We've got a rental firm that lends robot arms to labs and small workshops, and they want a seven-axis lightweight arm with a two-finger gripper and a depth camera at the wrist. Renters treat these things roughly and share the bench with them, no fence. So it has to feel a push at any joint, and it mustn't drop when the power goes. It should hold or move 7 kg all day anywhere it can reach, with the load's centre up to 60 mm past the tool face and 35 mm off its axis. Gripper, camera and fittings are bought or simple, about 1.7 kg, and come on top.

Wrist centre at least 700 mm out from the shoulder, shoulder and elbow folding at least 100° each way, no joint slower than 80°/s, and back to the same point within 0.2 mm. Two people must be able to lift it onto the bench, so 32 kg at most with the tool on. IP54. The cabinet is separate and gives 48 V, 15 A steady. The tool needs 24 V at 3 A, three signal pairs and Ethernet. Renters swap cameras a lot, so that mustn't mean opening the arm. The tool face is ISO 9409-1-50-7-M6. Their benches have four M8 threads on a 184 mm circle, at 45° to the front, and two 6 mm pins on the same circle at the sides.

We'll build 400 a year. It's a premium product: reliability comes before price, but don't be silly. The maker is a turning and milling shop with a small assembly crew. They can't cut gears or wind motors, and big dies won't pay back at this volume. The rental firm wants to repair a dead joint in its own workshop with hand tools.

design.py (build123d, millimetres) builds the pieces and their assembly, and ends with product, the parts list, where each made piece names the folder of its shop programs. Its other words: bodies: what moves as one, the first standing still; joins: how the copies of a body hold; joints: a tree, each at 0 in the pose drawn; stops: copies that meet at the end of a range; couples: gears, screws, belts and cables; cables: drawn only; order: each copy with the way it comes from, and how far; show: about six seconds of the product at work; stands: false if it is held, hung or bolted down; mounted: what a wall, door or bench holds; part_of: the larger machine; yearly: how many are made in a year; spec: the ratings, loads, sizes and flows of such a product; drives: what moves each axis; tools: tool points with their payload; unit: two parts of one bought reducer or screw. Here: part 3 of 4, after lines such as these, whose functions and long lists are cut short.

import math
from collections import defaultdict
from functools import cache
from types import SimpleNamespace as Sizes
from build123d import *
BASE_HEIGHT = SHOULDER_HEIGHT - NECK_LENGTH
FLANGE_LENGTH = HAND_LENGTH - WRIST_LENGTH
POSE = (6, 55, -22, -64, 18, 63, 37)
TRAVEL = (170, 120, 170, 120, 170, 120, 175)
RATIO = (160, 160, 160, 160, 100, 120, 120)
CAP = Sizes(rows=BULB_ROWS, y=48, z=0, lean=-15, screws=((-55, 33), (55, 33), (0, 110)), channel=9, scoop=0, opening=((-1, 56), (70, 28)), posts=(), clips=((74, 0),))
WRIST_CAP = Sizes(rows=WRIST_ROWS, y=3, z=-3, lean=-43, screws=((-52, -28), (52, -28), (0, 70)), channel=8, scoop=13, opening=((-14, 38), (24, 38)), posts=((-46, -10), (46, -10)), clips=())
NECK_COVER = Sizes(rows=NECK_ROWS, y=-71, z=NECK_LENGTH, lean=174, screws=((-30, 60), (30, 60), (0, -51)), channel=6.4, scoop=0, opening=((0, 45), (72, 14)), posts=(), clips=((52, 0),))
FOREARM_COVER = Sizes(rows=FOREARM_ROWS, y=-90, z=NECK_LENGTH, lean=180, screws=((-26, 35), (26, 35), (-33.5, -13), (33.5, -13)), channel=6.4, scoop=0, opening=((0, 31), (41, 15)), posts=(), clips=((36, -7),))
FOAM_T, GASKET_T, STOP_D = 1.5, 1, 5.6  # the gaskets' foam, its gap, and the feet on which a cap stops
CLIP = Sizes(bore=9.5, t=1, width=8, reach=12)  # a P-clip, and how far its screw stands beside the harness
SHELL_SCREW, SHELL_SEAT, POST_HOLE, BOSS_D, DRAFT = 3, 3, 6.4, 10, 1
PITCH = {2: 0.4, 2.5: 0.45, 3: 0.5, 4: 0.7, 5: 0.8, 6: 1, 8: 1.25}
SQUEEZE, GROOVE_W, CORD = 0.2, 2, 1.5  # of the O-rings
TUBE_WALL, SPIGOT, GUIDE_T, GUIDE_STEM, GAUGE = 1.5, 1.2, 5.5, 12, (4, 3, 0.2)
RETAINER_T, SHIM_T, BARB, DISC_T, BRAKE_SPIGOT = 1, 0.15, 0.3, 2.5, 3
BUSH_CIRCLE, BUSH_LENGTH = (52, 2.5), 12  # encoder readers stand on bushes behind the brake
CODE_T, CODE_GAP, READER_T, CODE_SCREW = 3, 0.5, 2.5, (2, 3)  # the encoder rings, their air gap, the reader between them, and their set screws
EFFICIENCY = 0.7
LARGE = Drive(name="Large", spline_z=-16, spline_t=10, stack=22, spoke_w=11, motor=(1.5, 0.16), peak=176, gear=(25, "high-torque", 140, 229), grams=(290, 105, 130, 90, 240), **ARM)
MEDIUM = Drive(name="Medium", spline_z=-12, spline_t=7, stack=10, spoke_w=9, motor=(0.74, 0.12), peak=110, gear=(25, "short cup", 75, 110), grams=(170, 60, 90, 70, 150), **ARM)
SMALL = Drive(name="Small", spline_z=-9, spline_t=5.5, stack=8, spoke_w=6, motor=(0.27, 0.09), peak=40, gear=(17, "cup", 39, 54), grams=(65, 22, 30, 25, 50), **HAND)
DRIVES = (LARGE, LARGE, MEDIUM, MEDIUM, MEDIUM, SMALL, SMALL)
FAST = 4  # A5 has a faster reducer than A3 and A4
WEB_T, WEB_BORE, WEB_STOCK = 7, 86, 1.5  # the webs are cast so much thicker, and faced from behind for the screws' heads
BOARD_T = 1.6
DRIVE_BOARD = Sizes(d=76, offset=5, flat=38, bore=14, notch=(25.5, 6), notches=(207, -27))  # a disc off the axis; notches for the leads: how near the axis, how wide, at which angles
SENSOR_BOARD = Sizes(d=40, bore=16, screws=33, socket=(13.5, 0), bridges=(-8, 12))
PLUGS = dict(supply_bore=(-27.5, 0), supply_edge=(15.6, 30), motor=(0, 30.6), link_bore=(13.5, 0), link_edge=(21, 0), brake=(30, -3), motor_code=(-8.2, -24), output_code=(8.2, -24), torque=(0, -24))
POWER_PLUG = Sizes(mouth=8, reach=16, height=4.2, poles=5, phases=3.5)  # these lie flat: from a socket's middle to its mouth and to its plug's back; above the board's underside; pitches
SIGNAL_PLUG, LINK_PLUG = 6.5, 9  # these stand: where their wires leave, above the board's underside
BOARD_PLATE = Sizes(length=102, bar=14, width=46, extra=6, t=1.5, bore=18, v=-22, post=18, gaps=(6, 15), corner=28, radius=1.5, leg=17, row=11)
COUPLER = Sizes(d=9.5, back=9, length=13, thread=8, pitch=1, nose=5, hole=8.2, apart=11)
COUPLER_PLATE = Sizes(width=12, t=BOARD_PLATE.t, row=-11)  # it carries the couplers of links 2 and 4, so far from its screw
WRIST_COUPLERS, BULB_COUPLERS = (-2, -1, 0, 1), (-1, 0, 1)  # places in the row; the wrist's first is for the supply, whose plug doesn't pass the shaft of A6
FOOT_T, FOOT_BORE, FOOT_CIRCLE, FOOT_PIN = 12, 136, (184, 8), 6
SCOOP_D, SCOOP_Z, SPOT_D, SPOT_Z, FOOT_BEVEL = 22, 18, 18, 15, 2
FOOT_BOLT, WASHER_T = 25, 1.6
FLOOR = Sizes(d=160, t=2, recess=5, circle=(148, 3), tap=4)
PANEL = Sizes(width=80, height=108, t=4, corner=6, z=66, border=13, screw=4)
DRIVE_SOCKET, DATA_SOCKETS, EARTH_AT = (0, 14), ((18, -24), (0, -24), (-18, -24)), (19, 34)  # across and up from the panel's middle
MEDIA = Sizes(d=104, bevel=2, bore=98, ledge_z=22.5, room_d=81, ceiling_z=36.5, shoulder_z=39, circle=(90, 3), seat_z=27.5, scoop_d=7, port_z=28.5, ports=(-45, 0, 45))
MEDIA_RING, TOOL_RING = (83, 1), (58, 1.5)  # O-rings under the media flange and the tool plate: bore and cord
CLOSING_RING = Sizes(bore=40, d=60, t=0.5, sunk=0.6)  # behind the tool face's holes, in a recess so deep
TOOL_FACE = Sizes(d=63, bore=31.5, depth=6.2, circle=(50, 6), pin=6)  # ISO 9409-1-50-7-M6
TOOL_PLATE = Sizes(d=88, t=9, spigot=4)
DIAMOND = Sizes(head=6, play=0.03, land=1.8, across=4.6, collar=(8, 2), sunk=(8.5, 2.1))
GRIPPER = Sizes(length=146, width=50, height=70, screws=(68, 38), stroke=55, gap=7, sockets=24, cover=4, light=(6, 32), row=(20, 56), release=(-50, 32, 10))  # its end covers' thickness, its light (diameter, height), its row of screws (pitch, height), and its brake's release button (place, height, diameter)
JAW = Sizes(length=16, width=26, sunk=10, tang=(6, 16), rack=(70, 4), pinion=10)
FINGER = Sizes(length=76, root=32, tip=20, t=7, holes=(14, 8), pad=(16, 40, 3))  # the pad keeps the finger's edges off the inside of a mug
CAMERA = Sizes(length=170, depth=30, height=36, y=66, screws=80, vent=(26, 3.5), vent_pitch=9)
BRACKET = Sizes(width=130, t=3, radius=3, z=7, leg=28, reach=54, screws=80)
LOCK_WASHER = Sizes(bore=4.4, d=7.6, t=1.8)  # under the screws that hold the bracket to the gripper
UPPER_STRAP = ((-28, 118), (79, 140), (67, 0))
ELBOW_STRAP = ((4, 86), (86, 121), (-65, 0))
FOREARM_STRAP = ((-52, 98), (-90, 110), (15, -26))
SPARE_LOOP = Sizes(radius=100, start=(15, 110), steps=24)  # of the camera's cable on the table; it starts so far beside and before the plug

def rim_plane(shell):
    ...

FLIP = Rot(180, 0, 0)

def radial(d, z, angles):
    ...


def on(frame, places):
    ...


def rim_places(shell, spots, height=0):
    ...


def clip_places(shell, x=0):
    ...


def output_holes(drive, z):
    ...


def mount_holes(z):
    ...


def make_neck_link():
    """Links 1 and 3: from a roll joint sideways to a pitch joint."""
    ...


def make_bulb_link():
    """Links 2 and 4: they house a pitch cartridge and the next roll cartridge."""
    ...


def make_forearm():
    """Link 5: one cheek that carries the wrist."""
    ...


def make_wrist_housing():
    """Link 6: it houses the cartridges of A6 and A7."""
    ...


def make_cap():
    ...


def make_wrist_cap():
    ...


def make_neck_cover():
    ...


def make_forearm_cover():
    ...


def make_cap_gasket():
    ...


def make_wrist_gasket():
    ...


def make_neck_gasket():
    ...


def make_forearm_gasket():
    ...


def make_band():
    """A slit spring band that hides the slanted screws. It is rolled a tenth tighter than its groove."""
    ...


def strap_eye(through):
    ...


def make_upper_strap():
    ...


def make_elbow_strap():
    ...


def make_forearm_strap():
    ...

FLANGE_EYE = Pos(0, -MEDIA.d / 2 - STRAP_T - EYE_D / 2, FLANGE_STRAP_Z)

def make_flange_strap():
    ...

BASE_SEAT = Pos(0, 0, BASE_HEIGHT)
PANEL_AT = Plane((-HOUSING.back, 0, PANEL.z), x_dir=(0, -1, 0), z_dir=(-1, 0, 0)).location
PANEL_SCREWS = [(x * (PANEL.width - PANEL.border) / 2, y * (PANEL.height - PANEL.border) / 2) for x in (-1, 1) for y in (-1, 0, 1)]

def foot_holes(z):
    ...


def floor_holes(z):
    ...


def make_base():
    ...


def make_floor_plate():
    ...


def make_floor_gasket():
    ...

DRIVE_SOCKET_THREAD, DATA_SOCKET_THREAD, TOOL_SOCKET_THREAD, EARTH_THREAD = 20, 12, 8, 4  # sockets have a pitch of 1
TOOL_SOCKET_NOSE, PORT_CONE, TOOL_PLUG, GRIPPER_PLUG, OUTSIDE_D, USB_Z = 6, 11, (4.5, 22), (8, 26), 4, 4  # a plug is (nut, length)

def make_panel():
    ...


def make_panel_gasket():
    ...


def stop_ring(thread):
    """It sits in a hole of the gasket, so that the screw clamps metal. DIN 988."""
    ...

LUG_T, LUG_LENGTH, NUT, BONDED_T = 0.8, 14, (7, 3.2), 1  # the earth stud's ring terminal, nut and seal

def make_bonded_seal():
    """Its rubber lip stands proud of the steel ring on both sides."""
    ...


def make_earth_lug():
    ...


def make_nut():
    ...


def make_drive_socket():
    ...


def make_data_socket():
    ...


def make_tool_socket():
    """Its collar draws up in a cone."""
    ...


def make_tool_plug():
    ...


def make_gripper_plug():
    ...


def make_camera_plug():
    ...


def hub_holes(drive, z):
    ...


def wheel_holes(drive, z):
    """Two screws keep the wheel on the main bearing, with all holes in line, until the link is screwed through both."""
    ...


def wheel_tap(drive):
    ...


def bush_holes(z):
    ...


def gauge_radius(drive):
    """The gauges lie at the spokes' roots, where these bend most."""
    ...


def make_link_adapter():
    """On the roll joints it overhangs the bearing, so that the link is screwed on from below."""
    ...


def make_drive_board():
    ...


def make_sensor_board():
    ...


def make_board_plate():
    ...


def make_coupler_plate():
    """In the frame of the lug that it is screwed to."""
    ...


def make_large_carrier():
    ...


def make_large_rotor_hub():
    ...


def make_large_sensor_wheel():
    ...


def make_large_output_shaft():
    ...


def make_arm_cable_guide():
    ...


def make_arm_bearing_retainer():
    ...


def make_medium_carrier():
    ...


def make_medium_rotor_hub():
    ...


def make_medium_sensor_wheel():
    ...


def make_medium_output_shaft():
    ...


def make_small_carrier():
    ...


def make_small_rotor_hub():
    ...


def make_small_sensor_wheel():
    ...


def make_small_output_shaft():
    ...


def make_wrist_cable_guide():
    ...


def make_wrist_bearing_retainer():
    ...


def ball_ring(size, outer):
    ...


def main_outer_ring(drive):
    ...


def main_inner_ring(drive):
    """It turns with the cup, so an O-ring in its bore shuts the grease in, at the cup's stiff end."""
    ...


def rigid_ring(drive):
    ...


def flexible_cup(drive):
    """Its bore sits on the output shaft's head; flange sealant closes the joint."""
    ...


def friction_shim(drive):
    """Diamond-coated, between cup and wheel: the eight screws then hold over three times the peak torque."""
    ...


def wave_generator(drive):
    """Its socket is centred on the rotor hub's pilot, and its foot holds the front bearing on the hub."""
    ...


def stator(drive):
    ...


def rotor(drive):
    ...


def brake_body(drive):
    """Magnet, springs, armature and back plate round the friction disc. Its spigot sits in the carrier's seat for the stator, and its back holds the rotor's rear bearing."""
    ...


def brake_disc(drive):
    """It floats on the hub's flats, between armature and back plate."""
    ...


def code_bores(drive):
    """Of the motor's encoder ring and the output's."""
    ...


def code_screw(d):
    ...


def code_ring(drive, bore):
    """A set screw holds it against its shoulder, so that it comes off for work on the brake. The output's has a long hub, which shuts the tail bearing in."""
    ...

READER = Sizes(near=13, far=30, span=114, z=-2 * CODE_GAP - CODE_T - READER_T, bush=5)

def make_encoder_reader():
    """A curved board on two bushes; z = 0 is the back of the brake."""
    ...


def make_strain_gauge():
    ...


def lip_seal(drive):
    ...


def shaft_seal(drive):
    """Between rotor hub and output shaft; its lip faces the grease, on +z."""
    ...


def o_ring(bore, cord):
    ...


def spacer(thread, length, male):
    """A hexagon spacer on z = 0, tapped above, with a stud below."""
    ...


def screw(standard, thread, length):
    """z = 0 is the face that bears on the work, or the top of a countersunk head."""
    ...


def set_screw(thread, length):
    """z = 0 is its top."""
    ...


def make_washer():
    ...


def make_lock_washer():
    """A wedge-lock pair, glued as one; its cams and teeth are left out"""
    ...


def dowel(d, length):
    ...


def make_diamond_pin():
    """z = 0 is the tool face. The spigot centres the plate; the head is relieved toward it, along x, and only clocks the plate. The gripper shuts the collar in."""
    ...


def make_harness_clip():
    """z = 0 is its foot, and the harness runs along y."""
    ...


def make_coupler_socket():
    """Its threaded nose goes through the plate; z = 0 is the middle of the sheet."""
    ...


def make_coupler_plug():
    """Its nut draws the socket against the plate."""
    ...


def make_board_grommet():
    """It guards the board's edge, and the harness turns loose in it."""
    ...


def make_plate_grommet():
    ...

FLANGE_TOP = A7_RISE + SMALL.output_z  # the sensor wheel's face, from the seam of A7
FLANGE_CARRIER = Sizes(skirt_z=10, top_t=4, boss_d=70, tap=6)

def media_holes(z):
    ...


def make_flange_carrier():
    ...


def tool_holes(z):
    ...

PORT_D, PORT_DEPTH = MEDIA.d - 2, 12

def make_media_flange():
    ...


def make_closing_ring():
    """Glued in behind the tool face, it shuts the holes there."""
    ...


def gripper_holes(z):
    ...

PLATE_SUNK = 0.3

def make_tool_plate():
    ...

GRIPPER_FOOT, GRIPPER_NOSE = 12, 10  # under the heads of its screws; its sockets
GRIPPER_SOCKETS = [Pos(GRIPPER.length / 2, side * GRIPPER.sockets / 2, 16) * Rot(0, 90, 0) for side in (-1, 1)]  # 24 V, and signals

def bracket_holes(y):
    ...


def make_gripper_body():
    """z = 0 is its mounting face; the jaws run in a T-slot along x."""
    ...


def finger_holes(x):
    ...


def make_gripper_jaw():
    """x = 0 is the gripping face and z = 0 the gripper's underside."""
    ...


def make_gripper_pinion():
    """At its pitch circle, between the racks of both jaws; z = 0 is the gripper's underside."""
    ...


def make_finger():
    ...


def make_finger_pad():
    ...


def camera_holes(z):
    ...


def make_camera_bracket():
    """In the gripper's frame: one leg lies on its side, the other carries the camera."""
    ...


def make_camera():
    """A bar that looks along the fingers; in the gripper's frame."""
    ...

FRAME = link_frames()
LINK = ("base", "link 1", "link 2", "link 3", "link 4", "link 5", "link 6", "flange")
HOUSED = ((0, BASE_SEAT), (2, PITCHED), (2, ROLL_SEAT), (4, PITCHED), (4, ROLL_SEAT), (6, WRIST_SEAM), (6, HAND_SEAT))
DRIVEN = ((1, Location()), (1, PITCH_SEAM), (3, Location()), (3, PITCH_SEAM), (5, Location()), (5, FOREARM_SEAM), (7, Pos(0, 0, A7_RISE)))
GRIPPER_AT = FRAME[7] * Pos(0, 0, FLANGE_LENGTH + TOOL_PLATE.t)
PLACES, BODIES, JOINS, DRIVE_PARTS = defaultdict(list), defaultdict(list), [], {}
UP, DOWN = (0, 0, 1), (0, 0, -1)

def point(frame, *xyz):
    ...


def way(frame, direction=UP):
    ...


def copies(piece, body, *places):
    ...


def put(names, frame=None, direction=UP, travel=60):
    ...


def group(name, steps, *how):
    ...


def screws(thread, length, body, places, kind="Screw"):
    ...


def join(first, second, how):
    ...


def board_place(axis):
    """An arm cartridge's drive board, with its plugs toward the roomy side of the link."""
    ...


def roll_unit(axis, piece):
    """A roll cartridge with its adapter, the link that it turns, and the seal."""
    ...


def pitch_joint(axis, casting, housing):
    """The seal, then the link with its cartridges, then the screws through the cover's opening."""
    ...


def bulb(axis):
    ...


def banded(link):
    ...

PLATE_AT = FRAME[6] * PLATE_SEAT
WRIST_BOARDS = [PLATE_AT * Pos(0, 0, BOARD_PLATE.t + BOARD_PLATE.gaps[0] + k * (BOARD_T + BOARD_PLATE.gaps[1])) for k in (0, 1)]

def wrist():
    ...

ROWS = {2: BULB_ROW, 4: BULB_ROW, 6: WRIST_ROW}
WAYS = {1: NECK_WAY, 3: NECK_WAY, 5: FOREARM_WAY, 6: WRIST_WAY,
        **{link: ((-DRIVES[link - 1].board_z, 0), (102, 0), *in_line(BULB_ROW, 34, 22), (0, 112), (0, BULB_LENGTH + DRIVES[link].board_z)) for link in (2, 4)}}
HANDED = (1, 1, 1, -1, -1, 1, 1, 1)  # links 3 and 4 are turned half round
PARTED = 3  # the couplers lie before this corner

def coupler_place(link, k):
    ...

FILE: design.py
def couplers(link):
    """In the wrist, each socket is brought in behind its plate, and each plug screwed on from the open side; in links 2 and 4, it is the other way round."""
    row, out = FRAME[link] * ROWS[link], COUPLER_PLATE.t + COUPLER.nose + 1
    places = [coupler_place(link, k) for k in (WRIST_COUPLERS if link == 6 else BULB_COUPLERS)]
    ways = ([(0, 0, -out), (0, -12, 0), (0, 0, 80)], [(0, 0, 60)]) if link == 6 else ([(0, 0, -60)], [(0, 0, 2 * out), (0, 24, 0), (0, 0, -80)])
    return [{"put": copies(piece, LINK[link], *places), "path": [way(row, move) for move in moves]} for piece, moves in zip(("Coupler socket", "Coupler plug"), ways)]


def closed(link, shell, piece, sheet):
    """The harness is clipped or coupled before the cap goes on."""
    at, body, steps = FRAME[link] * rim_plane(shell).location, LINK[link], []
    holder, t, length = ("Coupler plate", COUPLER_PLATE.t, 6) if link in ROWS else ("Harness clip", 2 * CLIP.t, 8)
    for place in on(FRAME[link], clip_places(shell)):
        steps += [put(copies(holder, body, place), at), screws(SHELL_SCREW, length, body, [place * Pos(-CLIP.reach, 0, t)])]
    if link in ROWS:
        steps += couplers(link)
    return [*steps, put(copies(sheet, LINK[link], at), at, UP, 100), put(copies(piece, LINK[link], at), at, UP, 100), screws(SHELL_SCREW, 8, LINK[link], on(FRAME[link], rim_places(shell, shell.screws, SHELL_SEAT)))]


PANEL_FACE = FRAME[0] * PANEL_AT * Pos(0, 0, GASKET_T + PANEL.t)


LUG_AT = PANEL_FACE * Pos(*EARTH_AT, -PANEL.t) * FLIP


def rear_panel():
    """Sockets and earth stud go into the panel first; it closes the base once the harness is in."""
    at = FRAME[0] * PANEL_AT
    fitted = [put(copies("Connector panel", "base", at * Pos(0, 0, GASKET_T))), put(copies("Drive socket", "base", PANEL_FACE * Pos(*DRIVE_SOCKET)), at),
              put(copies("Data socket", "base", *[PANEL_FACE * Pos(*spot) for spot in DATA_SOCKETS]), at),
              put(copies("Bonded seal", "base", PANEL_FACE * Pos(*EARTH_AT)), at), screws(EARTH_THREAD, 10, "base", [PANEL_FACE * Pos(*EARTH_AT, BONDED_T)]),
              put(copies("Earth lug", "base", LUG_AT), LUG_AT, UP, 10), put(copies("Nut", "base", LUG_AT * Pos(0, 0, LUG_T)), LUG_AT, UP, 10)]
    return [put(copies("Panel gasket", "base", at), at), put(copies("Panel stop ring", "base", *[at * Pos(*spot) for spot in PANEL_SCREWS]), at), *group("panel", fitted, at),
            screws(PANEL.screw, 10, "base", [PANEL_FACE * Pos(*spot) for spot in PANEL_SCREWS], "Button screw")]


def foot():
    floor, bolts = FRAME[0] * Pos(0, 0, FLOOR.recess - GASKET_T - FLOOR.t), on(FRAME[0], foot_holes(SPOT_Z))
    return [put(copies("Floor gasket", "base", FRAME[0] * Pos(0, 0, FLOOR.recess - FOAM_T)), floor, DOWN), put(copies("Floor stop ring", "base", *on(FRAME[0], floor_holes(FLOOR.recess))), floor, DOWN),
            put(copies("Floor plate", "base", floor), floor, DOWN), screws(FLOOR.circle[1], 6, "base", on(floor, floor_holes(0)), "Button screw"),
            *[{"put": copies(piece, "base", place * Pos(0, 0, z)), "path": [[0, 0, 40], way(place, (90, 0, 0))]} for place in bolts for piece, z in (("Washer", 0), ("Foot bolt", WASHER_T))]]


def laid_in(size, at):
    """An O-ring on the floor of its groove in a face."""
    bore, cord = size
    return put(copies(f"O-ring {bore}x{cord}", LINK[7], at * Pos(0, 0, cord * (SQUEEZE - 0.5))), at, UP, 10)


def hand():
    """The sockets go into the media flange on the bench; their tails run down the shaft of A7 to the couplers in the wrist."""
    at, body = FRAME[7], LINK[7]
    carrier_, seal = copies("Flange carrier", body, at), copies("Wrist seal", body, at * Pos(0, 0, FLANGE_CARRIER.skirt_z))
    join(seal, carrier_, "press")
    flange, closing = copies("Media flange", body, at), copies("Closing ring", body, at * Pos(0, 0, MEDIA.ceiling_z + CLOSING_RING.sunk - CLOSING_RING.t))
    join(closing, flange, "glue")
    fitted = [put(flange), put(closing, at, DOWN), *[put(copies("Tool socket", body, port), port, UP, 15) for port in on(at, radial(PORT_D, MEDIA.port_z, MEDIA.ports))]]
    return [*group("flange carrier", [put(carrier_), put(seal, at, DOWN)], at), screws(SMALL.inner_circle[1], SMALL.output_screw, body, on(at, output_holes(SMALL, FLANGE_TOP + FLANGE_CARRIER.top_t))),
            laid_in(MEDIA_RING, at * Pos(0, 0, MEDIA.ledge_z)), *group("media flange", fitted, at), screws(MEDIA.circle[1], 10, body, on(at, media_holes(MEDIA.seat_z)))]


JAW_AT = [GRIPPER_AT * Rot(0, 0, angle) * Pos(GRIPPER.gap, 0, GRIPPER.height) for angle in (0, 180)]
JAWS, PINION_AT = ("jaw 1", "jaw 2"), GRIPPER_AT * Pos(0, 0, GRIPPER.height)


def tool():
    at, body = FRAME[7] * Pos(0, 0, FLANGE_LENGTH), LINK[7]
    plate, pin = copies("Tool plate", body, at), copies("Diamond pin", body, at * tool_holes(0)[0])
    join(pin, plate, "press")
    unit = copies("Gripper", body, GRIPPER_AT) + [copies("Gripper jaw", jaw, place)[0] for jaw, place in zip(JAWS, JAW_AT)] + copies("Gripper pinion", "pinion", PINION_AT)
    steps = [*group("tool plate", [put(plate), put(pin, at), laid_in(TOOL_RING, at * FLIP)], at), screws(TOOL_FACE.circle[1], 16, body, on(at, tool_holes(TOOL_PLATE.t - PLATE_SUNK)[1::2]), "Countersunk screw"),
             put(unit, at), {**screws(4, 20, body, on(GRIPPER_AT, gripper_holes(GRIPPER_FOOT))), "travel": GRIPPER.height + 10}]
    for jaw, place in zip(JAWS, JAW_AT):
        face = place * Plane((FINGER.pad[2], 0, 1), x_dir=(0, 1, 0), z_dir=(1, 0, 0)).location
        finger, pad = copies("Finger", jaw, face), copies("Finger pad", jaw, face * Pos(0, FINGER.length - FINGER.pad[1] / 2 - 2, -FINGER.pad[2]))
        join(pad, finger, "glue")
        steps += [*group(f"{jaw} finger", [put(finger), put(pad, face, DOWN)], at), screws(4, 12, jaw, on(place * Pos(0, 0, 1), finger_holes(JAW.length)))]
    seats = on(GRIPPER_AT, bracket_holes(GRIPPER.width / 2 + BRACKET.t))
    return steps + [put(copies("Camera bracket", body, GRIPPER_AT), at, (0, 1, 0)), put(copies("Lock washer", body, *seats), seats[0], UP, 10), screws(4, 12, body, [seat * Pos(0, 0, LOCK_WASHER.t) for seat in seats]),
                    put(copies("Camera", body, GRIPPER_AT), at), screws(4, 8, body, on(GRIPPER_AT, camera_holes(BRACKET.z)))]


TOOL_PLUGS = [FRAME[7] * port * Pos(0, 0, TOOL_SOCKET_NOSE - TOOL_PLUG[0]) for port in radial(PORT_D, MEDIA.port_z, MEDIA.ports[:2])]
GRIPPER_PLUGS = [GRIPPER_AT * port * Pos(0, 0, GRIPPER_NOSE - GRIPPER_PLUG[0]) for port in GRIPPER_SOCKETS]
CAMERA_PLUG_AT = Pos(-230, -120, USB_Z) * Rot(0, 0, -90)  # it goes into a computer, which is left out


def plugs():
    return [put(copies(piece, LINK[7], at), at, UP, 30) for piece, places in (("Tool plug", TOOL_PLUGS), ("Gripper plug", GRIPPER_PLUGS)) for at in places] + [
        put(copies("Camera plug", "base", CAMERA_PLUG_AT), CAMERA_PLUG_AT)]


def straps():
    steps = []
    for piece, link, limb_ in (("Upper strap", 2, "Bulb link-1"), ("Elbow strap", 4, "Bulb link-2"), ("Forearm strap", 5, "Forearm-1"), ("Flange strap", 7, "Media flange-1")):
        names = copies(piece, LINK[link], FRAME[link])
        join(names, [limb_], "tie")
        steps.append({"put": names, "in_place": "wound"})
    return steps


def whole_order():
    steps = [put(copies("Base", "base", FRAME[0]))]
    unit, casting = roll_unit(0, "Neck link")
    steps += unit + [screws(LARGE.outer_circle[1], 16, "base", on(FRAME[0] * BASE_SEAT, mount_holes(-LARGE.front_t - WEB_T)))] + foot()
    for axis, piece in ((1, "Neck link"), (3, "Forearm")):
        steps += pitch_joint(axis, casting, bulb(axis))
        unit, casting = roll_unit(axis + 1, piece)
        steps += unit + banded(axis + 1)
    steps += pitch_joint(5, casting, wrist()) + hand() + rear_panel()
    for covered in ((1, NECK_COVER, "Neck cover", "Neck gasket"), (2, CAP, "Cap", "Cap gasket"), (3, NECK_COVER, "Neck cover", "Neck gasket"), (4, CAP, "Cap", "Cap gasket"),
                    (5, FOREARM_COVER, "Forearm cover", "Forearm gasket"), (6, WRIST_CAP, "Wrist cap", "Wrist gasket")):
        steps += closed(*covered)
    return steps + tool() + plugs() + straps()


ORDER = whole_order()


# ---------------------------------------------------------------- harness
TOOL_D, WIRE_D, MOTOR_D, SIGNAL_D = 3, 1.9, 1.5, 1
BEND = 3.4  # radius over diameter
TOOL_PITCH, LANE, LINK_LANE = 3.1, 2.6, 1.7  # the tool's lines lie in a row; the supply's wires lie to either side of it, and the thin leads next to those


def spots(link, frame, *corners):
    return [(LINK[link], (frame * Pos(*corner)).position) for corner in corners]


def cable(d, colour, corners):
    """A cable through corners (link, point), each rounded as far as its legs allow."""
    legs = [b - a for (_, a), (_, b) in zip(corners, corners[1:])]
    wanted = [0, *[BEND * d * math.tan(math.radians(a.get_angle(b) / 2)) for a, b in zip(legs, legs[1:])], 0]
    share = [min(1, (leg.length - 0.2) / max(a + b, 0.1)) for leg, a, b in zip(legs, wanted, wanted[1:])]
    through = [(*corners[0], legs[0])]
    for k, (link, corner) in enumerate(corners[1:-1], 1):
        before, after, run = legs[k - 1].normalized(), legs[k].normalized(), wanted[k] * min(share[k - 1:k + 1])
        through += [(link, corner - before * run, before), (link, corner + after * run, after)] if run > 0.5 else [(link, corner, before + after)]
    through.append((*corners[-1], legs[-1]))
    close = [k - (k == len(through) - 1) for k in range(1, len(through)) if (through[k][1] - through[k - 1][1]).length < 0.8]
    through = [spot for k, spot in enumerate(through) if k not in close]
    return {"d": d, "finish": f"{colour} rubber", "through": [[link, [round(v, 2) for v in at], [round(v, 3) for v in to.normalized()]] for link, at, to in through]}


def lane(link, across, aside=0):
    """A link's way for one cable: across the bundle and to its side."""
    way_ = [Vector(0, *corner) for corner in WAYS[link]]
    normals = [Vector(1, 0, 0).cross(b - a).normalized() for a, b in zip(way_, way_[1:])]
    mitres = [(a + b) / (1 + a.dot(b)) for a, b in zip(normals[:1] + normals, normals + normals[-1:])]
    return spots(link, FRAME[link], *[tuple(corner + (Vector(across, 0, 0) + mitre * aside) * HANDED[link]) for corner, mitre in zip(way_, mitres)])


def board_of(axis):
    return HOUSED[axis][0], WRIST_BOARDS[axis - 5] if DRIVES[axis] is SMALL else board_place(axis)


def plugged(axis, plug, source=None, shift=0, rise=0):
    """The last corners of a thin lead that comes down into its plug, after rising from source on the board."""
    (link, board), (x, y) = board_of(axis), PLUGS[plug]
    top = LINK_PLUG if plug.startswith("link") else SIGNAL_PLUG
    over = top + BEND * SIGNAL_D + 0.3 + rise
    return spots(link, board, *([(*source, over)] if source else []), (x, y + shift, over), (x, y + shift, top))


def laid(axis, plug, shift, *corners):
    """The last corners of a wire that runs into a lying plug, shift beside its middle. They are given from the plug's back, with y pointing out of it."""
    # The wire runs straight on through the room of its plug, which is left out, to the socket's mouth
    link, board = board_of(axis)
    back = board * Pos(*PLUGS[plug], POWER_PLUG.height) * Rot(0, 0, -90 * (plug == "supply_bore")) * Pos(0, POWER_PLUG.reach)
    return spots(link, back, *corners, (shift, POWER_PLUG.mouth - POWER_PLUG.reach, 0))


def through_plate(axis, plug, angle):
    """The wrist's thin leads rise through the middle of the board plate and the boards."""
    hole = tuple((Rot(0, 0, angle) * Pos(5, 0)).position)[:2]
    return spots(6, PLATE_AT, (*hole, -5)) + plugged(axis, plug, hole)


def coupled(link, k, along=0, aside=0):
    """The corners that lead into a coupler, and those that lead out of it."""
    place, face = coupler_place(link, k) * Pos(along * HANDED[link], -aside * HANDED[link]), COUPLER_PLATE.t / 2
    before, after = lane(link, k * COUPLER.apart + along, aside)[PARTED - 1:PARTED + 1]
    return [before, *spots(link, place, (0, 0, -face - COUPLER.back))], [*spots(link, place, (0, 0, face + COUPLER.length)), after]


def tool_line(k, colour, d=TOOL_D, along=0, aside=0):
    """From a data socket through all seven shafts to a socket in the media flange, in four lengths."""
    socket_, across = PANEL_FACE * Pos(*DATA_SOCKETS[k + 1]) * Pos(-aside, -along), k * TOOL_PITCH + along
    level, port, room = PANEL.z + DATA_SOCKETS[0][1] - across, Rot(0, 0, MEDIA.ports[k + 1]) * Pos(0, along, aside), MEDIA.room_d / 2
    runs = [spots(0, socket_, (0, 0, -10), (0, 0, -40)) + spots(0, FRAME[0] * Pos(0, -aside), (-35, 0, level), (across, 0, level), (across, 0, BASE_HEIGHT + LARGE.board_z))]
    for link in range(1, 7):
        corners = lane(link, across, aside)
        if link in ROWS:
            into, out = coupled(link, k, along, aside)
            runs[-1] += corners[:PARTED - 1] + into
            runs.append(out + corners[PARTED + 1:])
        else:
            runs[-1] += corners
    under = MEDIA.ceiling_z - TOOL_D / 2 - 0.2
    runs[-1] += spots(7, FRAME[7] * Pos(-aside, across), (0, 0, FLANGE_TOP - 2), (0, 0, under + aside))
    runs[-1] += spots(7, FRAME[7] * port, (room - 17, 0, under), (room - 6, 0, MEDIA.port_z), (room, 0, MEDIA.port_z))
    return [cable(d, colour, run) for run in runs]

def supply_wire(pole, colour):
    """Plus (-1) or minus (1): from the drive socket to the first board, and from each board to the next."""
    pin, reach, bend = pole * POWER_PLUG.poles / 2, -PLUGS["supply_bore"][0] - POWER_PLUG.reach, BEND * WIRE_D + 0.3
    shaft = lambda axis: laid(axis, "supply_bore", pin, (0, reach + 5.8 * pole, -40), (pin, reach, -14), (pin, reach, 0))
    edge = lambda axis, *corners: laid(axis, "supply_edge", pin, *corners, (pin, bend + 1, 0))
    runs = [spots(0, PANEL_FACE * Pos(*DRIVE_SOCKET), (pole, 0, -12), (pole, 0, -42)) + edge(0, (26 + pole, bend + 1, 0))]
    for axis in (0, 2):  # through a roll joint's shaft, the next link and a pitch joint's shaft, and on to the next roll joint
        x = -PLUGS["supply_edge"][0] - pin
        runs.append(shaft(axis)[::-1] + lane(axis + 1, 0, pole * LANE) + shaft(axis + 1))
        runs.append(edge(axis + 1)[::-1] + spots(axis + 2, FRAME[axis + 2], *[(x, *corner) for corner in BOARD_WAY]) + edge(axis + 2))
    into, out = coupled(6, WRIST_COUPLERS[0], pole)
    runs.append(shaft(4)[::-1] + lane(5, 0, pole * LANE) + lane(6, 0, pole * LANE)[:2] + into)
    runs.append(out[:1] + spots(6, coupler_place(6, WRIST_COUPLERS[0]), (pole, 0, COUPLER.length + 16)) + laid(6, "supply_edge", pin, (pin, bend + 2, 0)))
    runs.append(laid(5, "supply_bore", pin, (pin, reach, 0))[::-1] + laid(6, "supply_bore", pin, (pin, reach, 0)))
    return [cable(WIRE_D, colour, run) for run in runs]


BOARD_WAY = ((79, 67), (62, 78), (53, 104))  # in links 2 and 4, from the pitch joint's board to the roll joint's


def link_pair(side, colour):
    """The bus (-1) or the two stop lines (1), along the same way as the supply."""
    x, y, shift = PLUGS["link_edge"][0] + 2 + side / 2, side * LANE, 1.25 * side
    shaft = lambda axis: spots(*board_of(axis), (LINK_LANE, y, -8)) + plugged(axis, "link_bore", (LINK_LANE, y), shift)
    edge = lambda axis: spots(*board_of(axis), (x, 50, 8)) + plugged(axis, "link_edge", (x, 12), shift)
    runs = [spots(0, PANEL_FACE * Pos(*DRIVE_SOCKET), (shift, -3, -12), (shift, -3, -40)) + plugged(0, "link_edge", (50, shift), shift)]
    for axis in (0, 2):
        runs.append(shaft(axis)[::-1] + lane(axis + 1, -LINK_LANE, y) + shaft(axis + 1))
        runs.append(edge(axis + 1)[::-1] + spots(axis + 2, FRAME[axis + 2], *[(-x, *corner) for corner in BOARD_WAY]) + edge(axis + 2))
    runs.append(shaft(4)[::-1] + lane(5, -LINK_LANE, y) + lane(6, -LINK_LANE, y)[:1] + spots(6, FRAME[6], (-LINK_LANE, 2 + side, y)) + through_plate(5, "link_bore", 55 + 10 * side))
    runs.append(plugged(5, "link_edge", (4, shift), shift, 1)[::-1] + plugged(6, "link_bore", (4, shift), shift))
    return [cable(SIGNAL_D, colour, run) for run in runs]


def motor_leads(axis):
    """Three phases, through the brake and round the board's edge into their plug."""
    drive, (link, seat), bend = DRIVES[axis], HOUSED[axis], BEND * MOTOR_D + 0.2
    back, leads = FRAME[link] * seat * Rot(0, 0, drive.lead_turn), []
    for k, colour in zip((-1, 0, 1), ("red", "yellow", "blue")):
        pin, hole = k * POWER_PLUG.phases, (drive.lead_r + 0.7 * (-1) ** k, k * 0.8)
        if drive is SMALL:
            out, aside = bend + 1.6 * (k + 1), 26 - 3 * (axis - 5)
            rest = laid(axis, "motor", pin, (-aside, out, -14 - (axis - 5) * BOARD_PLATE.gaps[1]), (-aside, out, 0), (pin, out, 0))
            leads += [cable(MOTOR_D, colour, spots(link, back, (*hole, drive.rear_z + 1.5), (*hole, drive.board_z - 7)) + rest)]
        else:
            rest = laid(axis, "motor", pin, (pin, bend, -2 * bend), (pin, bend, 0))
            leads += [cable(MOTOR_D, colour, spots(link, back, (*hole, drive.rear_z + 1.5), (*hole, drive.board_z - POWER_PLUG.height + 2 * bend)) + rest)]
    return leads


WRIST_HOLES = ((0, 235, 300, 270), (20, 215, 325, 255))  # at which angle each of the four thin leads lies in the boards' middle holes


def joint_leads(axis):
    """Both brake wires, and a supply pair and a signal pair for each encoder and the torque sensor, to their plugs on the drive board."""
    drive, (link, seat), (driven, face) = DRIVES[axis], HOUSED[axis], DRIVEN[axis]
    at, sensor_z, (left, right) = FRAME[link] * seat, drive.output_z + drive.guide_t + BOARD_T + 1, (180 - angle for angle in DRIVE_BOARD.notches)
    polar = lambda angle, *corners: spots(link, at * Rot(0, 0, angle), *[(r, 0, z) for r, z in corners])
    if drive is SMALL:
        starts = [polar(10, (drive.body_d / 2 - 3, drive.brake_z)), *[polar(angle, *[(READER.far + out, drive.reader_z - READER_T / 2) for out in (0, 4)]) for angle in (145, 215)]]
    else:
        starts = [polar(right, (READER.far + 2, drive.brake_z)), *[polar(angle, (READER.far - 2, drive.reader_z - READER_T)) for angle in (left, right)]]
    torque = spots(driven, FRAME[driven] * face, (SENSOR_BOARD.socket[0] - 3, 0, sensor_z)) + spots(driven, at, (-LANE, -LANE, sensor_z), (-LANE, -LANE, drive.output_z - 4))
    leads = zip(("brake", "motor_code", "output_code", "torque"), (("brown", "white"), ("red", "grey"), ("red", "grey"), ("red", "white")), [*starts, torque + spots(link, at, (-LANE, -LANE, drive.board_z + 3))])
    cables = []
    for k, (plug, colours, corners) in enumerate(leads):
        x, y, _ = (at.inverse() * Pos(corners[-1][1])).position
        if drive is SMALL:
            rest = spots(link, at, (x, y, drive.board_z - (7 if axis == 5 else 4))) + (spots(6, FRAME[6], (0.8 * x + 19 * (plug == "torque"), 5, 9)) if axis == 6 else [])
            rest += through_plate(axis, plug, WRIST_HOLES[axis - 5][k])
        else:
            rest = plugged(axis, plug, (-x, y))
        run = corners + rest
        aside = (run[-2][1] - run[-1][1]).cross(run[-3][1] - run[-2][1]).normalized() * SIGNAL_D / 2
        cables += [cable(SIGNAL_D, colour, [(body, spot + aside * side) for body, spot in run]) for colour, side in zip(colours, (-1, 1))]
    return cables


def gauge_leads(axis):
    """Each bridge's four wires rise from the spokes past the rim of the sensor board to their plug."""
    # The fine wires from gauge to gauge are left out
    drive, (link, face), (x, y) = DRIVES[axis], DRIVEN[axis], SENSOR_BOARD.bridges
    r, flank, top = gauge_radius(drive) + GAUGE[0] / 2, drive.spoke_w / 2 + GAUGE[2] + SIGNAL_D / 2, drive.output_z + drive.guide_t - 0.5 + BOARD_T + 3.1
    corners = lambda side: ((-r, side * flank, drive.output_z - 2), (-r, side * flank, top + 3.7), (x, side * y, top + 3.7), (x, side * y, top))
    return [cable(SIGNAL_D, "white", spots(link, FRAME[link] * face, *corners(side))) for side in (-1, 1)]


def earth_wire():
    return cable(WIRE_D, "yellow", spots(0, LUG_AT, (0, LUG_LENGTH, 2), (0, LUG_LENGTH + 10, 2), (0, LUG_LENGTH + 10, 18)) + spots(0, PANEL_FACE * Pos(*DRIVE_SOCKET), (6, -4, -22), (6, -4, -12)))


def outside_cables():
    """The gripper's two cords, and the camera's cable, which hangs in loops from strap to strap, slides in their eyes, and ends in a spare loop on the table."""
    cords = [spots(7, port, (0, 0, TOOL_PLUG[1]), (0, 0, reach)) + spots(7, plug_, (0, 0, 48), (0, 0, GRIPPER_PLUG[1])) for port, plug_, reach in zip(TOOL_PLUGS, GRIPPER_PLUGS, (70, 70))]
    eye = lambda link, place, reach=18: spots(link, FRAME[link] * place, (0, 0, reach), (0, 0, -reach))
    middle = BRACKET.z + BRACKET.t + CAMERA.height / 2
    run = spots(7, GRIPPER_AT, (CAMERA.length / 2, CAMERA.y, middle), (CAMERA.length / 2 + 22, CAMERA.y, middle), (CAMERA.length / 2 + 10, 30, -8), (40, -65, -6))
    run += eye(7, FLANGE_EYE) + spots(6, FRAME[6], (75, -45, 50)) + spots(5, FRAME[5], (40, -135, 180)) + eye(5, strap_eye(FOREARM_STRAP), 8)
    run += spots(5, FRAME[5], (50, -95, 10)) + eye(4, strap_eye(ELBOW_STRAP)) + spots(2, FRAME[2], (115, 30, 260)) + eye(2, strap_eye(UPPER_STRAP))
    (x, y), radius, lying, turns = SPARE_LOOP.start, SPARE_LOOP.radius, OUTSIDE_D / 2 - USB_Z, [k / SPARE_LOOP.steps for k in range(SPARE_LOOP.steps + 1)]
    loop = [(x + radius * (1 - math.cos(math.tau * t)), y - radius * math.sin(math.tau * t), lying + (OUTSIDE_D + 0.5) * t) for t in turns]
    run += spots(0, FRAME[0], (84, 12, 225), (88, -28, 150)) + spots(0, CAMERA_PLUG_AT, (x, 170, lying), *loop, (0, 40, 0), (0, 0, 0))
    return [cable(OUTSIDE_D, "black", corners) for corners in (*cords, run)]


CABLES = [*[wire for a in (-1, 1) for b in (-1, 1) for wire in tool_line(-1, "orange", TOOL_D / 2, a * TOOL_D / 4, b * TOOL_D / 4)], *tool_line(0, "grey"), *tool_line(1, "green"),
          *supply_wire(-1, "red"), *supply_wire(1, "black"), *link_pair(-1, "purple"), *link_pair(1, "blue"),
          *[lead for axis in range(7) for lead in motor_leads(axis) + joint_leads(axis) + gauge_leads(axis)], earth_wire(), *outside_cables()]


def placed(name, piece):
    return [place * piece for place in PLACES[name]]


if __name__ == "__main__":
    assembly = Compound(children=[
        *placed("Base", make_base()),  # Base
        *placed("Link adapter", make_link_adapter()),  # Link adapter
        *placed("Large carrier", make_large_carrier()),  # Large carrier
        *placed("Large rotor hub", make_large_rotor_hub()),  # Large rotor hub
        *placed("Large sensor wheel", make_large_sensor_wheel()),  # Large sensor wheel
        *placed("Arm rotor bearing outer", ball_ring(LARGE.bearing, True)),  # Arm rotor bearing outer
        *placed("Arm rotor bearing inner", ball_ring(LARGE.bearing, False)),  # Arm rotor bearing inner
        *placed("Arm rear bearing outer", ball_ring(LARGE.rear, True)),  # Arm rear bearing outer
        *placed("Arm rear bearing inner", ball_ring(LARGE.rear, False)),  # Arm rear bearing inner
        *placed("Arm shaft seal", shaft_seal(LARGE)),  # Arm shaft seal
        *placed("O-ring 62x3", o_ring(*LARGE.cup_ring)),  # O-ring 62x3
        *placed("Arm tail bearing outer", ball_ring(LARGE.tail, True)),  # Arm tail bearing outer
        *placed("Arm tail bearing inner", ball_ring(LARGE.tail, False)),  # Arm tail bearing inner
        *placed("Arm main bearing outer", main_outer_ring(LARGE)),  # Arm main bearing outer
        *placed("Arm main bearing inner", main_inner_ring(LARGE)),  # Arm main bearing inner
        *placed("Large brake", brake_body(LARGE)),  # Large brake
        *placed("Large brake disc", brake_disc(LARGE)),  # Large brake disc
        *placed("Large stator", stator(LARGE)),  # Large stator
        *placed("Large rotor", rotor(LARGE)),  # Large rotor
        *placed("Large wave generator", wave_generator(LARGE)),  # Large wave generator
        *placed("Large flexspline", flexible_cup(LARGE)),  # Large flexspline
        *placed("Large output shaft", make_large_output_shaft()),  # Large output shaft
        *placed("Arm cable guide", make_arm_cable_guide()),  # Arm cable guide
        *placed("Arm motor encoder ring", code_ring(LARGE, code_bores(LARGE)[0])),  # Arm motor encoder ring
        *placed("Arm output encoder ring", code_ring(LARGE, code_bores(LARGE)[1])),  # Arm output encoder ring
        *placed("Strain gauge", make_strain_gauge()),  # Strain gauge
        *placed("O-ring 105x1.5", o_ring(105, 1.5)),  # O-ring 105x1.5
        *placed("Dowel pin 4x8", dowel(4, 8)),  # Dowel pin 4x8
        *placed("Arm bearing retainer", make_arm_bearing_retainer()),  # Arm bearing retainer
        *placed("Large circular spline", rigid_ring(LARGE)),  # Large circular spline
        *placed("Arm friction shim", friction_shim(LARGE)),  # Arm friction shim
        *placed("Sensor board", make_sensor_board()),  # Sensor board
        *placed("Encoder reader", make_encoder_reader()),  # Encoder reader
        *placed("Drive board", make_drive_board()),  # Drive board
        *placed("Board grommet", make_board_grommet()),  # Board grommet
        *placed("Neck link", make_neck_link()),  # Neck link
        *placed("Arm seal", lip_seal(LARGE)),  # Arm seal
        *placed("Floor gasket", make_floor_gasket()),  # Floor gasket
        *placed("Floor stop ring", stop_ring(FLOOR.circle[1])),  # Floor stop ring
        *placed("Floor plate", make_floor_plate()),  # Floor plate
        *placed("Washer", make_washer()),  # Washer
        *placed("Foot bolt", screw("ISO4762", FOOT_CIRCLE[1], FOOT_BOLT)),  # Foot bolt
        *placed("Bulb link", make_bulb_link()),  # Bulb link
        *placed("Medium carrier", make_medium_carrier()),  # Medium carrier
        *placed("Medium rotor hub", make_medium_rotor_hub()),  # Medium rotor hub
        *placed("Medium sensor wheel", make_medium_sensor_wheel()),  # Medium sensor wheel
        *placed("Medium brake", brake_body(MEDIUM)),  # Medium brake
        *placed("Medium brake disc", brake_disc(MEDIUM)),  # Medium brake disc
        *placed("Medium stator", stator(MEDIUM)),  # Medium stator
        *placed("Medium rotor", rotor(MEDIUM)),  # Medium rotor
        *placed("Medium wave generator", wave_generator(MEDIUM)),  # Medium wave generator
        *placed("Medium flexspline", flexible_cup(MEDIUM)),  # Medium flexspline
        *placed("Medium output shaft", make_medium_output_shaft()),  # Medium output shaft
        *placed("Medium circular spline", rigid_ring(MEDIUM)),  # Medium circular spline
        *placed("Band", make_band()),  # Band
        *placed("Fast wave generator", wave_generator(MEDIUM)),  # Fast wave generator
        *placed("Fast flexspline", flexible_cup(MEDIUM)),  # Fast flexspline
        *placed("Fast circular spline", rigid_ring(MEDIUM)),  # Fast circular spline
        *placed("Forearm", make_forearm()),  # Forearm
        *placed("Wrist housing", make_wrist_housing()),  # Wrist housing
        *placed("Small carrier", make_small_carrier()),  # Small carrier
        *placed("Small rotor hub", make_small_rotor_hub()),  # Small rotor hub
        *placed("Small sensor wheel", make_small_sensor_wheel()),  # Small sensor wheel
        *placed("Wrist rotor bearing outer", ball_ring(SMALL.bearing, True)),  # Wrist rotor bearing outer
        *placed("Wrist rotor bearing inner", ball_ring(SMALL.bearing, False)),  # Wrist rotor bearing inner
        *placed("Wrist rear bearing outer", ball_ring(SMALL.rear, True)),  # Wrist rear bearing outer
        *placed("Wrist rear bearing inner", ball_ring(SMALL.rear, False)),  # Wrist rear bearing inner
        *placed("Wrist shaft seal", shaft_seal(SMALL)),  # Wrist shaft seal
        *placed("O-ring 43x2.5", o_ring(*SMALL.cup_ring)),  # O-ring 43x2.5
        *placed("Wrist tail bearing outer", ball_ring(SMALL.tail, True)),  # Wrist tail bearing outer
        *placed("Wrist tail bearing inner", ball_ring(SMALL.tail, False)),  # Wrist tail bearing inner
        *placed("Wrist main bearing outer", main_outer_ring(SMALL)),  # Wrist main bearing outer
        *placed("Wrist main bearing inner", main_inner_ring(SMALL)),  # Wrist main bearing inner
        *placed("Small brake", brake_body(SMALL)),  # Small brake
        *placed("Small brake disc", brake_disc(SMALL)),  # Small brake disc
        *placed("Small stator", stator(SMALL)),  # Small stator
        *placed("Small rotor", rotor(SMALL)),  # Small rotor
        *placed("Small wave generator", wave_generator(SMALL)),  # Small wave generator
        *placed("Small flexspline", flexible_cup(SMALL)),  # Small flexspline
        *placed("Small output shaft", make_small_output_shaft()),  # Small output shaft
        *placed("Wrist cable guide", make_wrist_cable_guide()),  # Wrist cable guide
        *placed("Wrist motor encoder ring", code_ring(SMALL, code_bores(SMALL)[0])),  # Wrist motor encoder ring
        *placed("Wrist output encoder ring", code_ring(SMALL, code_bores(SMALL)[1])),  # Wrist output encoder ring
        *placed("O-ring 63x1.5", o_ring(63, 1.5)),  # O-ring 63x1.5
        *placed("Dowel pin 3x6", dowel(3, 6)),  # Dowel pin 3x6
        *placed("Wrist bearing retainer", make_wrist_bearing_retainer()),  # Wrist bearing retainer
        *placed("Small circular spline", rigid_ring(SMALL)),  # Small circular spline
        *placed("Wrist friction shim", friction_shim(SMALL)),  # Wrist friction shim
        *placed("Board plate", make_board_plate()),  # Board plate
        *placed("Plate grommet", make_plate_grommet()),  # Plate grommet
        *placed("Short spacer", spacer(BUSH_CIRCLE[1], BOARD_PLATE.gaps[0], 0)),  # Short spacer
        *placed("Long spacer", spacer(BUSH_CIRCLE[1], BOARD_PLATE.gaps[1], 4.5)),  # Long spacer
        *placed("Plate post", spacer(SHELL_SCREW, BOARD_PLATE.post, 5)),  # Plate post
        *placed("Wrist seal", lip_seal(SMALL)),  # Wrist seal
        *placed("Flange carrier", make_flange_carrier()),  # Flange carrier
        *placed("O-ring 83x1", o_ring(83, 1)),  # O-ring 83x1
        *placed("Media flange", make_media_flange()),  # Media flange
        *placed("Closing ring", make_closing_ring()),  # Closing ring
        *placed("Tool socket", make_tool_socket()),  # Tool socket
        *placed("Connector panel", make_panel()),  # Connector panel
        *placed("Drive socket", make_drive_socket()),  # Drive socket
        *placed("Data socket", make_data_socket()),  # Data socket
        *placed("Bonded seal", make_bonded_seal()),  # Bonded seal
        *placed("Earth lug", make_earth_lug()),  # Earth lug
        *placed("Nut", make_nut()),  # Nut
        *placed("Panel gasket", make_panel_gasket()),  # Panel gasket
        *placed("Panel stop ring", stop_ring(PANEL.screw)),  # Panel stop ring
        *placed("Harness clip", make_harness_clip()),  # Harness clip
        *placed("Coupler plate", make_coupler_plate()),  # Coupler plate
        *placed("Coupler socket", make_coupler_socket()),  # Coupler socket
        *placed("Coupler plug", make_coupler_plug()),  # Coupler plug
        *placed("Neck gasket", make_neck_gasket()),  # Neck gasket
        *placed("Neck cover", make_neck_cover()),  # Neck cover
        *placed("Cap gasket", make_cap_gasket()),  # Cap gasket
        *placed("Cap", make_cap()),  # Cap
        *placed("Forearm gasket", make_forearm_gasket()),  # Forearm gasket
        *placed("Forearm cover", make_forearm_cover()),  # Forearm cover
        *placed("Wrist gasket", make_wrist_gasket()),  # Wrist gasket
        *placed("Wrist cap", make_wrist_cap()),  # Wrist cap
        *placed("Tool plate", make_tool_plate()),  # Tool plate
        *placed("Diamond pin", make_diamond_pin()),  # Diamond pin
        *placed("Gripper", make_gripper_body()),  # Gripper
        *placed("Gripper jaw", make_gripper_jaw()),  # Gripper jaw
        *placed("Gripper pinion", make_gripper_pinion()),  # Gripper pinion
        *placed("O-ring 58x1.5", o_ring(58, 1.5)),  # O-ring 58x1.5
        *placed("Finger", make_finger()),  # Finger
        *placed("Finger pad", make_finger_pad()),  # Finger pad
        *placed("Camera bracket", make_camera_bracket()),  # Camera bracket
        *placed("Lock washer", make_lock_washer()),  # Lock washer
        *placed("Camera", make_camera()),  # Camera
        *placed("Tool plug", make_tool_plug()),  # Tool plug
        *placed("Gripper plug", make_gripper_plug()),  # Gripper plug
        *placed("Camera plug", make_camera_plug()),  # Camera plug
        *placed("Upper strap", make_upper_strap()),  # Upper strap
        *placed("Elbow strap", make_elbow_strap()),  # Elbow strap
        *placed("Forearm strap", make_forearm_strap()),  # Forearm strap
        *placed("Flange strap", make_flange_strap()),  # Flange strap
        *placed("Button screw M3x6", screw("ISO7380", 3, 6)),  # Button screw M3x6
        *placed("Button screw M4x10", screw("ISO7380", 4, 10)),  # Button screw M4x10
        *placed("Countersunk screw M6x16", screw("ISO10642", 6, 16)),  # Countersunk screw M6x16
        *placed("Screw M2.5x12", screw("ISO4762", 2.5, 12)),  # Screw M2.5x12
        *placed("Screw M2.5x16", screw("ISO4762", 2.5, 16)),  # Screw M2.5x16
        *placed("Screw M2.5x18", screw("ISO4762", 2.5, 18)),  # Screw M2.5x18
        *placed("Screw M2.5x4", screw("ISO4762", 2.5, 4)),  # Screw M2.5x4
        *placed("Screw M2.5x6", screw("ISO4762", 2.5, 6)),  # Screw M2.5x6
        *placed("Screw M2x6", screw("ISO4762", 2, 6)),  # Screw M2x6
        *placed("Screw M2x8", screw("ISO4762", 2, 8)),  # Screw M2x8
        *placed("Screw M3x10", screw("ISO4762", 3, 10)),  # Screw M3x10
        *placed("Screw M3x12", screw("ISO4762", 3, 12)),  # Screw M3x12
        *placed("Screw M3x16", screw("ISO4762", 3, 16)),  # Screw M3x16
        *placed("Screw M3x18", screw("ISO4762", 3, 18)),  # Screw M3x18
        *placed("Screw M3x6", screw("ISO4762", 3, 6)),  # Screw M3x6
        *placed("Screw M3x8", screw("ISO4762", 3, 8)),  # Screw M3x8
        *placed("Screw M4x10", screw("ISO4762", 4, 10)),  # Screw M4x10
        *placed("Screw M4x12", screw("ISO4762", 4, 12)),  # Screw M4x12
        *placed("Screw M4x16", screw("ISO4762", 4, 16)),  # Screw M4x16
        *placed("Screw M4x20", screw("ISO4762", 4, 20)),  # Screw M4x20
        *placed("Screw M4x8", screw("ISO4762", 4, 8)),  # Screw M4x8
        *placed("Screw M5x12", screw("ISO4762", 5, 12)),  # Screw M5x12
        *placed("Screw M5x25", screw("ISO4762", 5, 25)),  # Screw M5x25
        *placed("Set screw M2x3", set_screw(*CODE_SCREW)),  # Set screw M2x3
    ])

# The A356 castings are heat treated to T6.
SILVER, ORANGE, BRIGHT, STEEL, BLACK = "#a4a6aa paint", "#e8601a plastic", "aluminium", "steel", "black plastic"
A356, AL6061, AL7075, AL5052 = "aluminium A356", "aluminium 6061-T6", "aluminium 7075-T6", "aluminium 5052-H32"


def made(name, material, finish, **more):
    return {name: {"folder": name.lower().replace(" ", "_"), "material": material, "finish": finish, **more}}


def bought(name, what, material, finish, grams, **more):
    return {name: {"bought": what, "material": material, "finish": finish, "grams": grams, **more}}


def threads(places, d, depth, male=False, pitch=None):
    return [{"male": male, "d": d, "pitch": pitch or PITCH[d], "from": point(place, 0, 0, 0), "to": point(place, 0, 0, -depth)} for place in places]


def gear_set(drive, name, ratio):
    what = "strain wave reducer set, size {}, {}, {ratio}:1, {} Nm highest mean, {} Nm peak".format(*drive.gear, ratio=ratio)
    return {**bought(f"{name} wave generator", what, STEEL, STEEL, drive.grams[2]), **bought(f"{name} circular spline", what, STEEL, STEEL, drive.grams[4] - 20),
            **bought(f"{name} flexspline", what, STEEL, STEEL, drive.grams[3], threads=threads(hub_holes(drive, drive.wheel_z - SHIM_T), drive.hub_circle[1], drive.boss_t))}


def drive_pieces(drive):
    name, watts, (torque, per_amp) = drive.name, {LARGE: 410, MEDIUM: 270, SMALL: 135}[drive], drive.motor
    motor = f"frameless brushless motor {drive.stator_d} x {drive.stack}, 48 V {watts} W, {torque} Nm at {torque / per_amp:.1f} A"
    brake = f"spring-applied brake {drive.body_d} x {drive.brake_t}, hollow, with bearing seat, 48 V 6 W, {drive.peak / 100:g} Nm"
    return {**made(f"{name} carrier", AL6061, BRIGHT), **made(f"{name} rotor hub", "steel C45", STEEL), **made(f"{name} sensor wheel", AL7075, BRIGHT), **made(f"{name} output shaft", "steel C45", STEEL),
            **bought(f"{name} stator", motor, "copper", "copper", drive.grams[0]), **bought(f"{name} rotor", motor, STEEL, "blackened steel", drive.grams[1]), **gear_set(drive, name, RATIO[DRIVES.index(drive)]),
            **bought(f"{name} brake", brake, STEEL, "blackened steel", 110 if drive is SMALL else 240, threads=threads(bush_holes(drive.brake_z), BUSH_CIRCLE[1], 6)),
            **bought(f"{name} brake disc", brake, STEEL, STEEL, 10 if drive is SMALL else 18)}


def family_pieces(drive, ring_grams, ball_bearings):
    """ball_bearings: number and grams of the rotor's front and rear bearing, and of the tail bearing. The front one has both rings pressed, and so has clearance C3."""
    kind, main = drive.kind, f"crossed-roller bearing {drive.ring_bore} x {drive.ring_d} x {drive.wheel_z:g}, sealed, with mounting holes"
    pieces = {**made(f"{kind} cable guide", "acetal (POM)", "white plastic"), **made(f"{kind} bearing retainer", "stainless steel 304", STEEL)}
    for which, size, (number, grams) in zip(("rotor", "rear", "tail"), (drive.bearing, drive.rear, drive.tail), ball_bearings):
        for ring_ in ("outer", "inner"):
            pieces |= bought(f"{kind} {which} bearing {ring_}", "sealed ball bearing {}-2RS{}, {} x {} x {}".format(number, " C3" * (which == "rotor"), *size), STEEL, STEEL, grams / 2)
    for (which, bits, grams), bore in zip((("motor", "", 10), ("output", ", 20 bit absolute", 18)), code_bores(drive)):
        pieces |= bought(f"{kind} {which} encoder ring", f"magnetic encoder ring {bore} x {drive.code_d}, on a set-screw hub{bits}", STEEL, "dark grey plastic", grams,
                         threads=threads(code_screw(drive.code_d), CODE_SCREW[0], (drive.code_d - bore) / 2))
    return {**pieces, **bought(f"{kind} friction shim", f"diamond-coated friction shim for a size {drive.gear[0]} reducer", STEEL, STEEL, 0.5 if drive is SMALL else 1),
            **bought(f"{kind} main bearing outer", main, STEEL, STEEL, ring_grams[0]),
            **bought(f"{kind} main bearing inner", main, STEEL, STEEL, ring_grams[1], threads=threads(output_holes(drive, drive.wheel_z), drive.inner_circle[1], drive.ring_t)
                     + threads(wheel_holes(drive, drive.wheel_z), drive.wheel_screw[0], wheel_tap(drive))),
            **bought(f"{kind} shaft seal", "rotary shaft seal {} x {} x {}".format(*drive.shaft_seal), "rubber NBR", "black rubber", drive.shaft_seal[1] / 25),
            **bought(f"{kind} seal", "rotary shaft seal {} x {} x {}".format(*drive.seal), "rubber NBR", "black rubber", drive.seal[1] // 10)}


def spacer_piece(name, thread, length, male):
    holes = threads([Pos(0, 0, length)], thread, min(length, 7)) + (threads([Location()], thread, male, True) if male else [])
    return bought(name, f"hexagon spacer M{thread} x {length}", "brass", "brass", round(0.12 * length, 1), threads=holes)


GRIPPER_NAME = "servo parallel gripper with rack drive, spring-applied brake and release button, stroke 110, 80 N, 24 V 20 W"
STANDARD = {"Screw": "ISO4762", "Button screw": "ISO7380", "Countersunk screw": "ISO10642", "Set screw": "ISO4026", "Dowel pin": "ISO2338", "O-ring": "ORING"}
PIECES = {
    **made("Base", A356, SILVER), **made("Neck link", A356, SILVER), **made("Bulb link", A356, SILVER), **made("Forearm", A356, SILVER), **made("Wrist housing", A356, SILVER),
    **made("Cap", "ABS", ORANGE), **made("Wrist cap", "ABS", ORANGE), **made("Neck cover", "ABS", SILVER), **made("Forearm cover", "ABS", SILVER),
    **{k: v for name in ("Cap", "Wrist", "Neck", "Forearm", "Panel", "Floor") for k, v in made(f"{name} gasket", "foam", "grey foam").items()},
    **made("Band", "stainless spring steel 301", "#dcdcda paint", flexible=True), **made("Connector panel", AL5052, BRIGHT), **made("Floor plate", AL5052, BRIGHT),
    **made("Link adapter", AL7075, BRIGHT), **made("Flange carrier", AL7075, BRIGHT), **made("Media flange", AL6061, BRIGHT), **made("Closing ring", AL5052, BRIGHT), **made("Board plate", AL5052, BRIGHT), **made("Coupler plate", AL5052, BRIGHT),
    **made("Drive board", "FR4", "green plastic"), **made("Sensor board", "FR4", "green plastic"),
    **made("Tool plate", AL6061, BRIGHT), **made("Camera bracket", AL5052, "black paint"),
    **made("Finger", AL6061, "#d2b87e paint"),
    **drive_pieces(LARGE), **drive_pieces(MEDIUM), **drive_pieces(SMALL), **gear_set(MEDIUM, "Fast", RATIO[FAST]),
    **family_pieces(LARGE, (260, 210), ((6807, 30), (6707, 15), (6704, 6))), **family_pieces(SMALL, (110, 100), ((6805, 22), (6705, 7), (6702, 4))),
    **bought("Encoder reader", "magnetic encoder reader, curved board on bushes, 3.3 V 0.3 W", "FR4", "green plastic", 7),
    **bought("Strain gauge", "foil strain gauge 1000 ohm", "polyimide", "brown plastic", 0.02),
    **spacer_piece("Plate post", SHELL_SCREW, BOARD_PLATE.post, 5), **spacer_piece("Short spacer", BUSH_CIRCLE[1], BOARD_PLATE.gaps[0], 0), **spacer_piece("Long spacer", BUSH_CIRCLE[1], BOARD_PLATE.gaps[1], 4.5),
    **bought("Drive socket", "sealed round socket M20, 48 V 30 A with earth, bus and stop contacts", "brass", "nickel", 45, threads=threads([Location()], DRIVE_SOCKET_THREAD, 12, True, 1)),
    **bought("Data socket", "sealed round socket M12, 30 V 4 A", "brass", "nickel", 14, threads=threads([Location()], DATA_SOCKET_THREAD, 10, True, 1)),
    **bought("Tool socket", "sealed round socket M8, 30 V 3 A", "brass", "blackened steel", 4, threads=threads([Pos(0, 0, TOOL_SOCKET_NOSE)], TOOL_SOCKET_THREAD, 9 + TOOL_SOCKET_NOSE, True, 1)),
    **bought("Tool plug", "cord plug M8, 30 V 3 A", "TPU", BLACK, 6, threads=threads([FLIP], TOOL_SOCKET_THREAD, TOOL_PLUG[0], pitch=1)),
    **bought("Gripper plug", "cord plug M12, 30 V 4 A", "TPU", BLACK, 12, threads=threads([FLIP], DATA_SOCKET_THREAD, GRIPPER_PLUG[0], pitch=1)),
    **bought("Camera plug", "USB plug, type A", "TPU", BLACK, 6),
    **bought("Harness clip", f"P-clip {CLIP.bore} x {CLIP.width}", "PA6", "white plastic", 0.6), **bought("Board grommet", "slit grommet 12 x 14 x 1.6", "rubber NBR", "black rubber", 0.3),
    **bought("Coupler socket", "keyed round socket M8, crimp contacts, up to 60 V 4 A", "brass", "nickel", 4, threads=threads([Pos(0, 0, COUPLER_PLATE.t / 2 + COUPLER.nose)], COUPLER.thread, COUPLER_PLATE.t + COUPLER.nose, True, COUPLER.pitch)),
    **bought("Coupler plug", "keyed round plug M8, crimp contacts, up to 60 V 4 A", "brass", "nickel", 4, threads=threads([Pos(0, 0, COUPLER_PLATE.t / 2) * FLIP], COUPLER.thread, COUPLER.nose + 1, pitch=COUPLER.pitch)),
    **bought("Plate grommet", "grommet 15 x 18 x 1.5", "rubber NBR", "black rubber", 0.5), **bought("Earth lug", "ring terminal M4, 1.5 mm2", "copper", "tin", 1),
    **bought("Bonded seal", "bonded seal M4, steel ring with NBR lip", "rubber NBR", "black rubber", 0.05),
    **bought("Panel stop ring", "shim ring DIN 988 4 x 8 x 1", STEEL, STEEL, 0.3), **bought("Floor stop ring", "shim ring DIN 988 3 x 6 x 1", STEEL, STEEL, 0.2),
    **bought("Gripper", GRIPPER_NAME, "aluminium", "#5e5852 paint", 1100,
             threads=threads(bracket_holes(GRIPPER.width / 2), 4, 8) + threads([port * Pos(0, 0, GRIPPER_NOSE) for port in GRIPPER_SOCKETS], DATA_SOCKET_THREAD, GRIPPER_NOSE, True, 1)),
    **bought("Gripper jaw", GRIPPER_NAME, STEEL, STEEL, 50), **bought("Gripper pinion", GRIPPER_NAME, STEEL, STEEL, 4),
    **bought("Camera", "depth camera, USB 5 V 2.3 W", "ABS", BLACK, 220, threads=threads(camera_holes(BRACKET.z + BRACKET.t), 4, 8)),
    **bought("Diamond pin", f"diamond locating pin {TOOL_FACE.pin} x {DIAMOND.head + TOOL_PLATE.t} with collar, hardened and ground, press-in shank", STEEL, STEEL, 3.2),
    **bought("Lock washer", "wedge-lock washer pair M4, DIN 25201", STEEL, STEEL, 0.4),
    **bought("Finger pad", "self-adhesive grip pad {} x {} x {}".format(*FINGER.pad), "rubber", "#d2b87e rubber", 2),
    **{k: v for name in ("Upper", "Elbow", "Forearm", "Flange") for k, v in bought(f"{name} strap", "hook-and-loop cable strap, 10 wide", "fabric", "black fabric", 4).items()},
    "Nut": {"bought": "ISO4032 M4"}, "Washer": {"bought": "ISO7089 M8"}, "Foot bolt": {"bought": "ISO4762 M8x25", "hosted": True},
    **{name: {"bought": f"{STANDARD[kind]} {size}"} for name in PLACES for kind, _, size in [name.rpartition(" ")] if kind in STANDARD},
}


def axis_joints(axis):
    """The axis itself, and its rotor."""
    name, (housing, seat) = f"A{axis + 1}", HOUSED[axis]
    at = FRAME[housing] * seat
    sense = way(at, DOWN if axis % 2 else UP)
    return [{"name": name, "type": "hinge", "on": LINK[axis], "moves": LINK[axis + 1], "at": point(at, 0, 0, 0), "axis": sense, "range": [-TRAVEL[axis] - POSE[axis], TRAVEL[axis] - POSE[axis]]},
            {"name": f"{name} rotor", "type": "hinge", "on": LINK[housing], "moves": f"{name} rotor", "at": point(at, 0, 0, 0), "axis": way(at)}]


def rated(axis):
    """What the motor holds through its gear without a break, or the reducer's highest mean torque if that is less."""
    drive = DRIVES[axis]
    return min(round(drive.motor[0] * RATIO[axis] * EFFICIENCY), drive.gear[2])


GRIP = [-GRIPPER.gap, GRIPPER.stroke - GRIPPER.gap]
RACK_RATE = math.radians(JAW.pinion / 2)  # mm a degree
product = {
    "name": "Seven-axis lightweight robot arm, 7 kg, with parallel gripper and wrist camera",
    "yearly": 400,
    "pieces": PIECES,
    "bodies": {name: BODIES[name] for name in sorted(BODIES, key=lambda name: name != "base")},
    "joins": JOINS,

    "joints": [joint for axis in range(7) for joint in axis_joints(axis)]
    + [{"name": name, "type": "slide", "on": LINK[7], "moves": jaw, "at": point(at, 0, 0, 0), "axis": way(at, (1, 0, 0)), "range": GRIP} for name, jaw, at in zip(("grip", "grip 2"), JAWS, JAW_AT)]
    + [{"name": "pinion", "type": "hinge", "on": LINK[7], "moves": "pinion", "at": point(PINION_AT, 0, 0, 0), "axis": way(PINION_AT, DOWN)}],
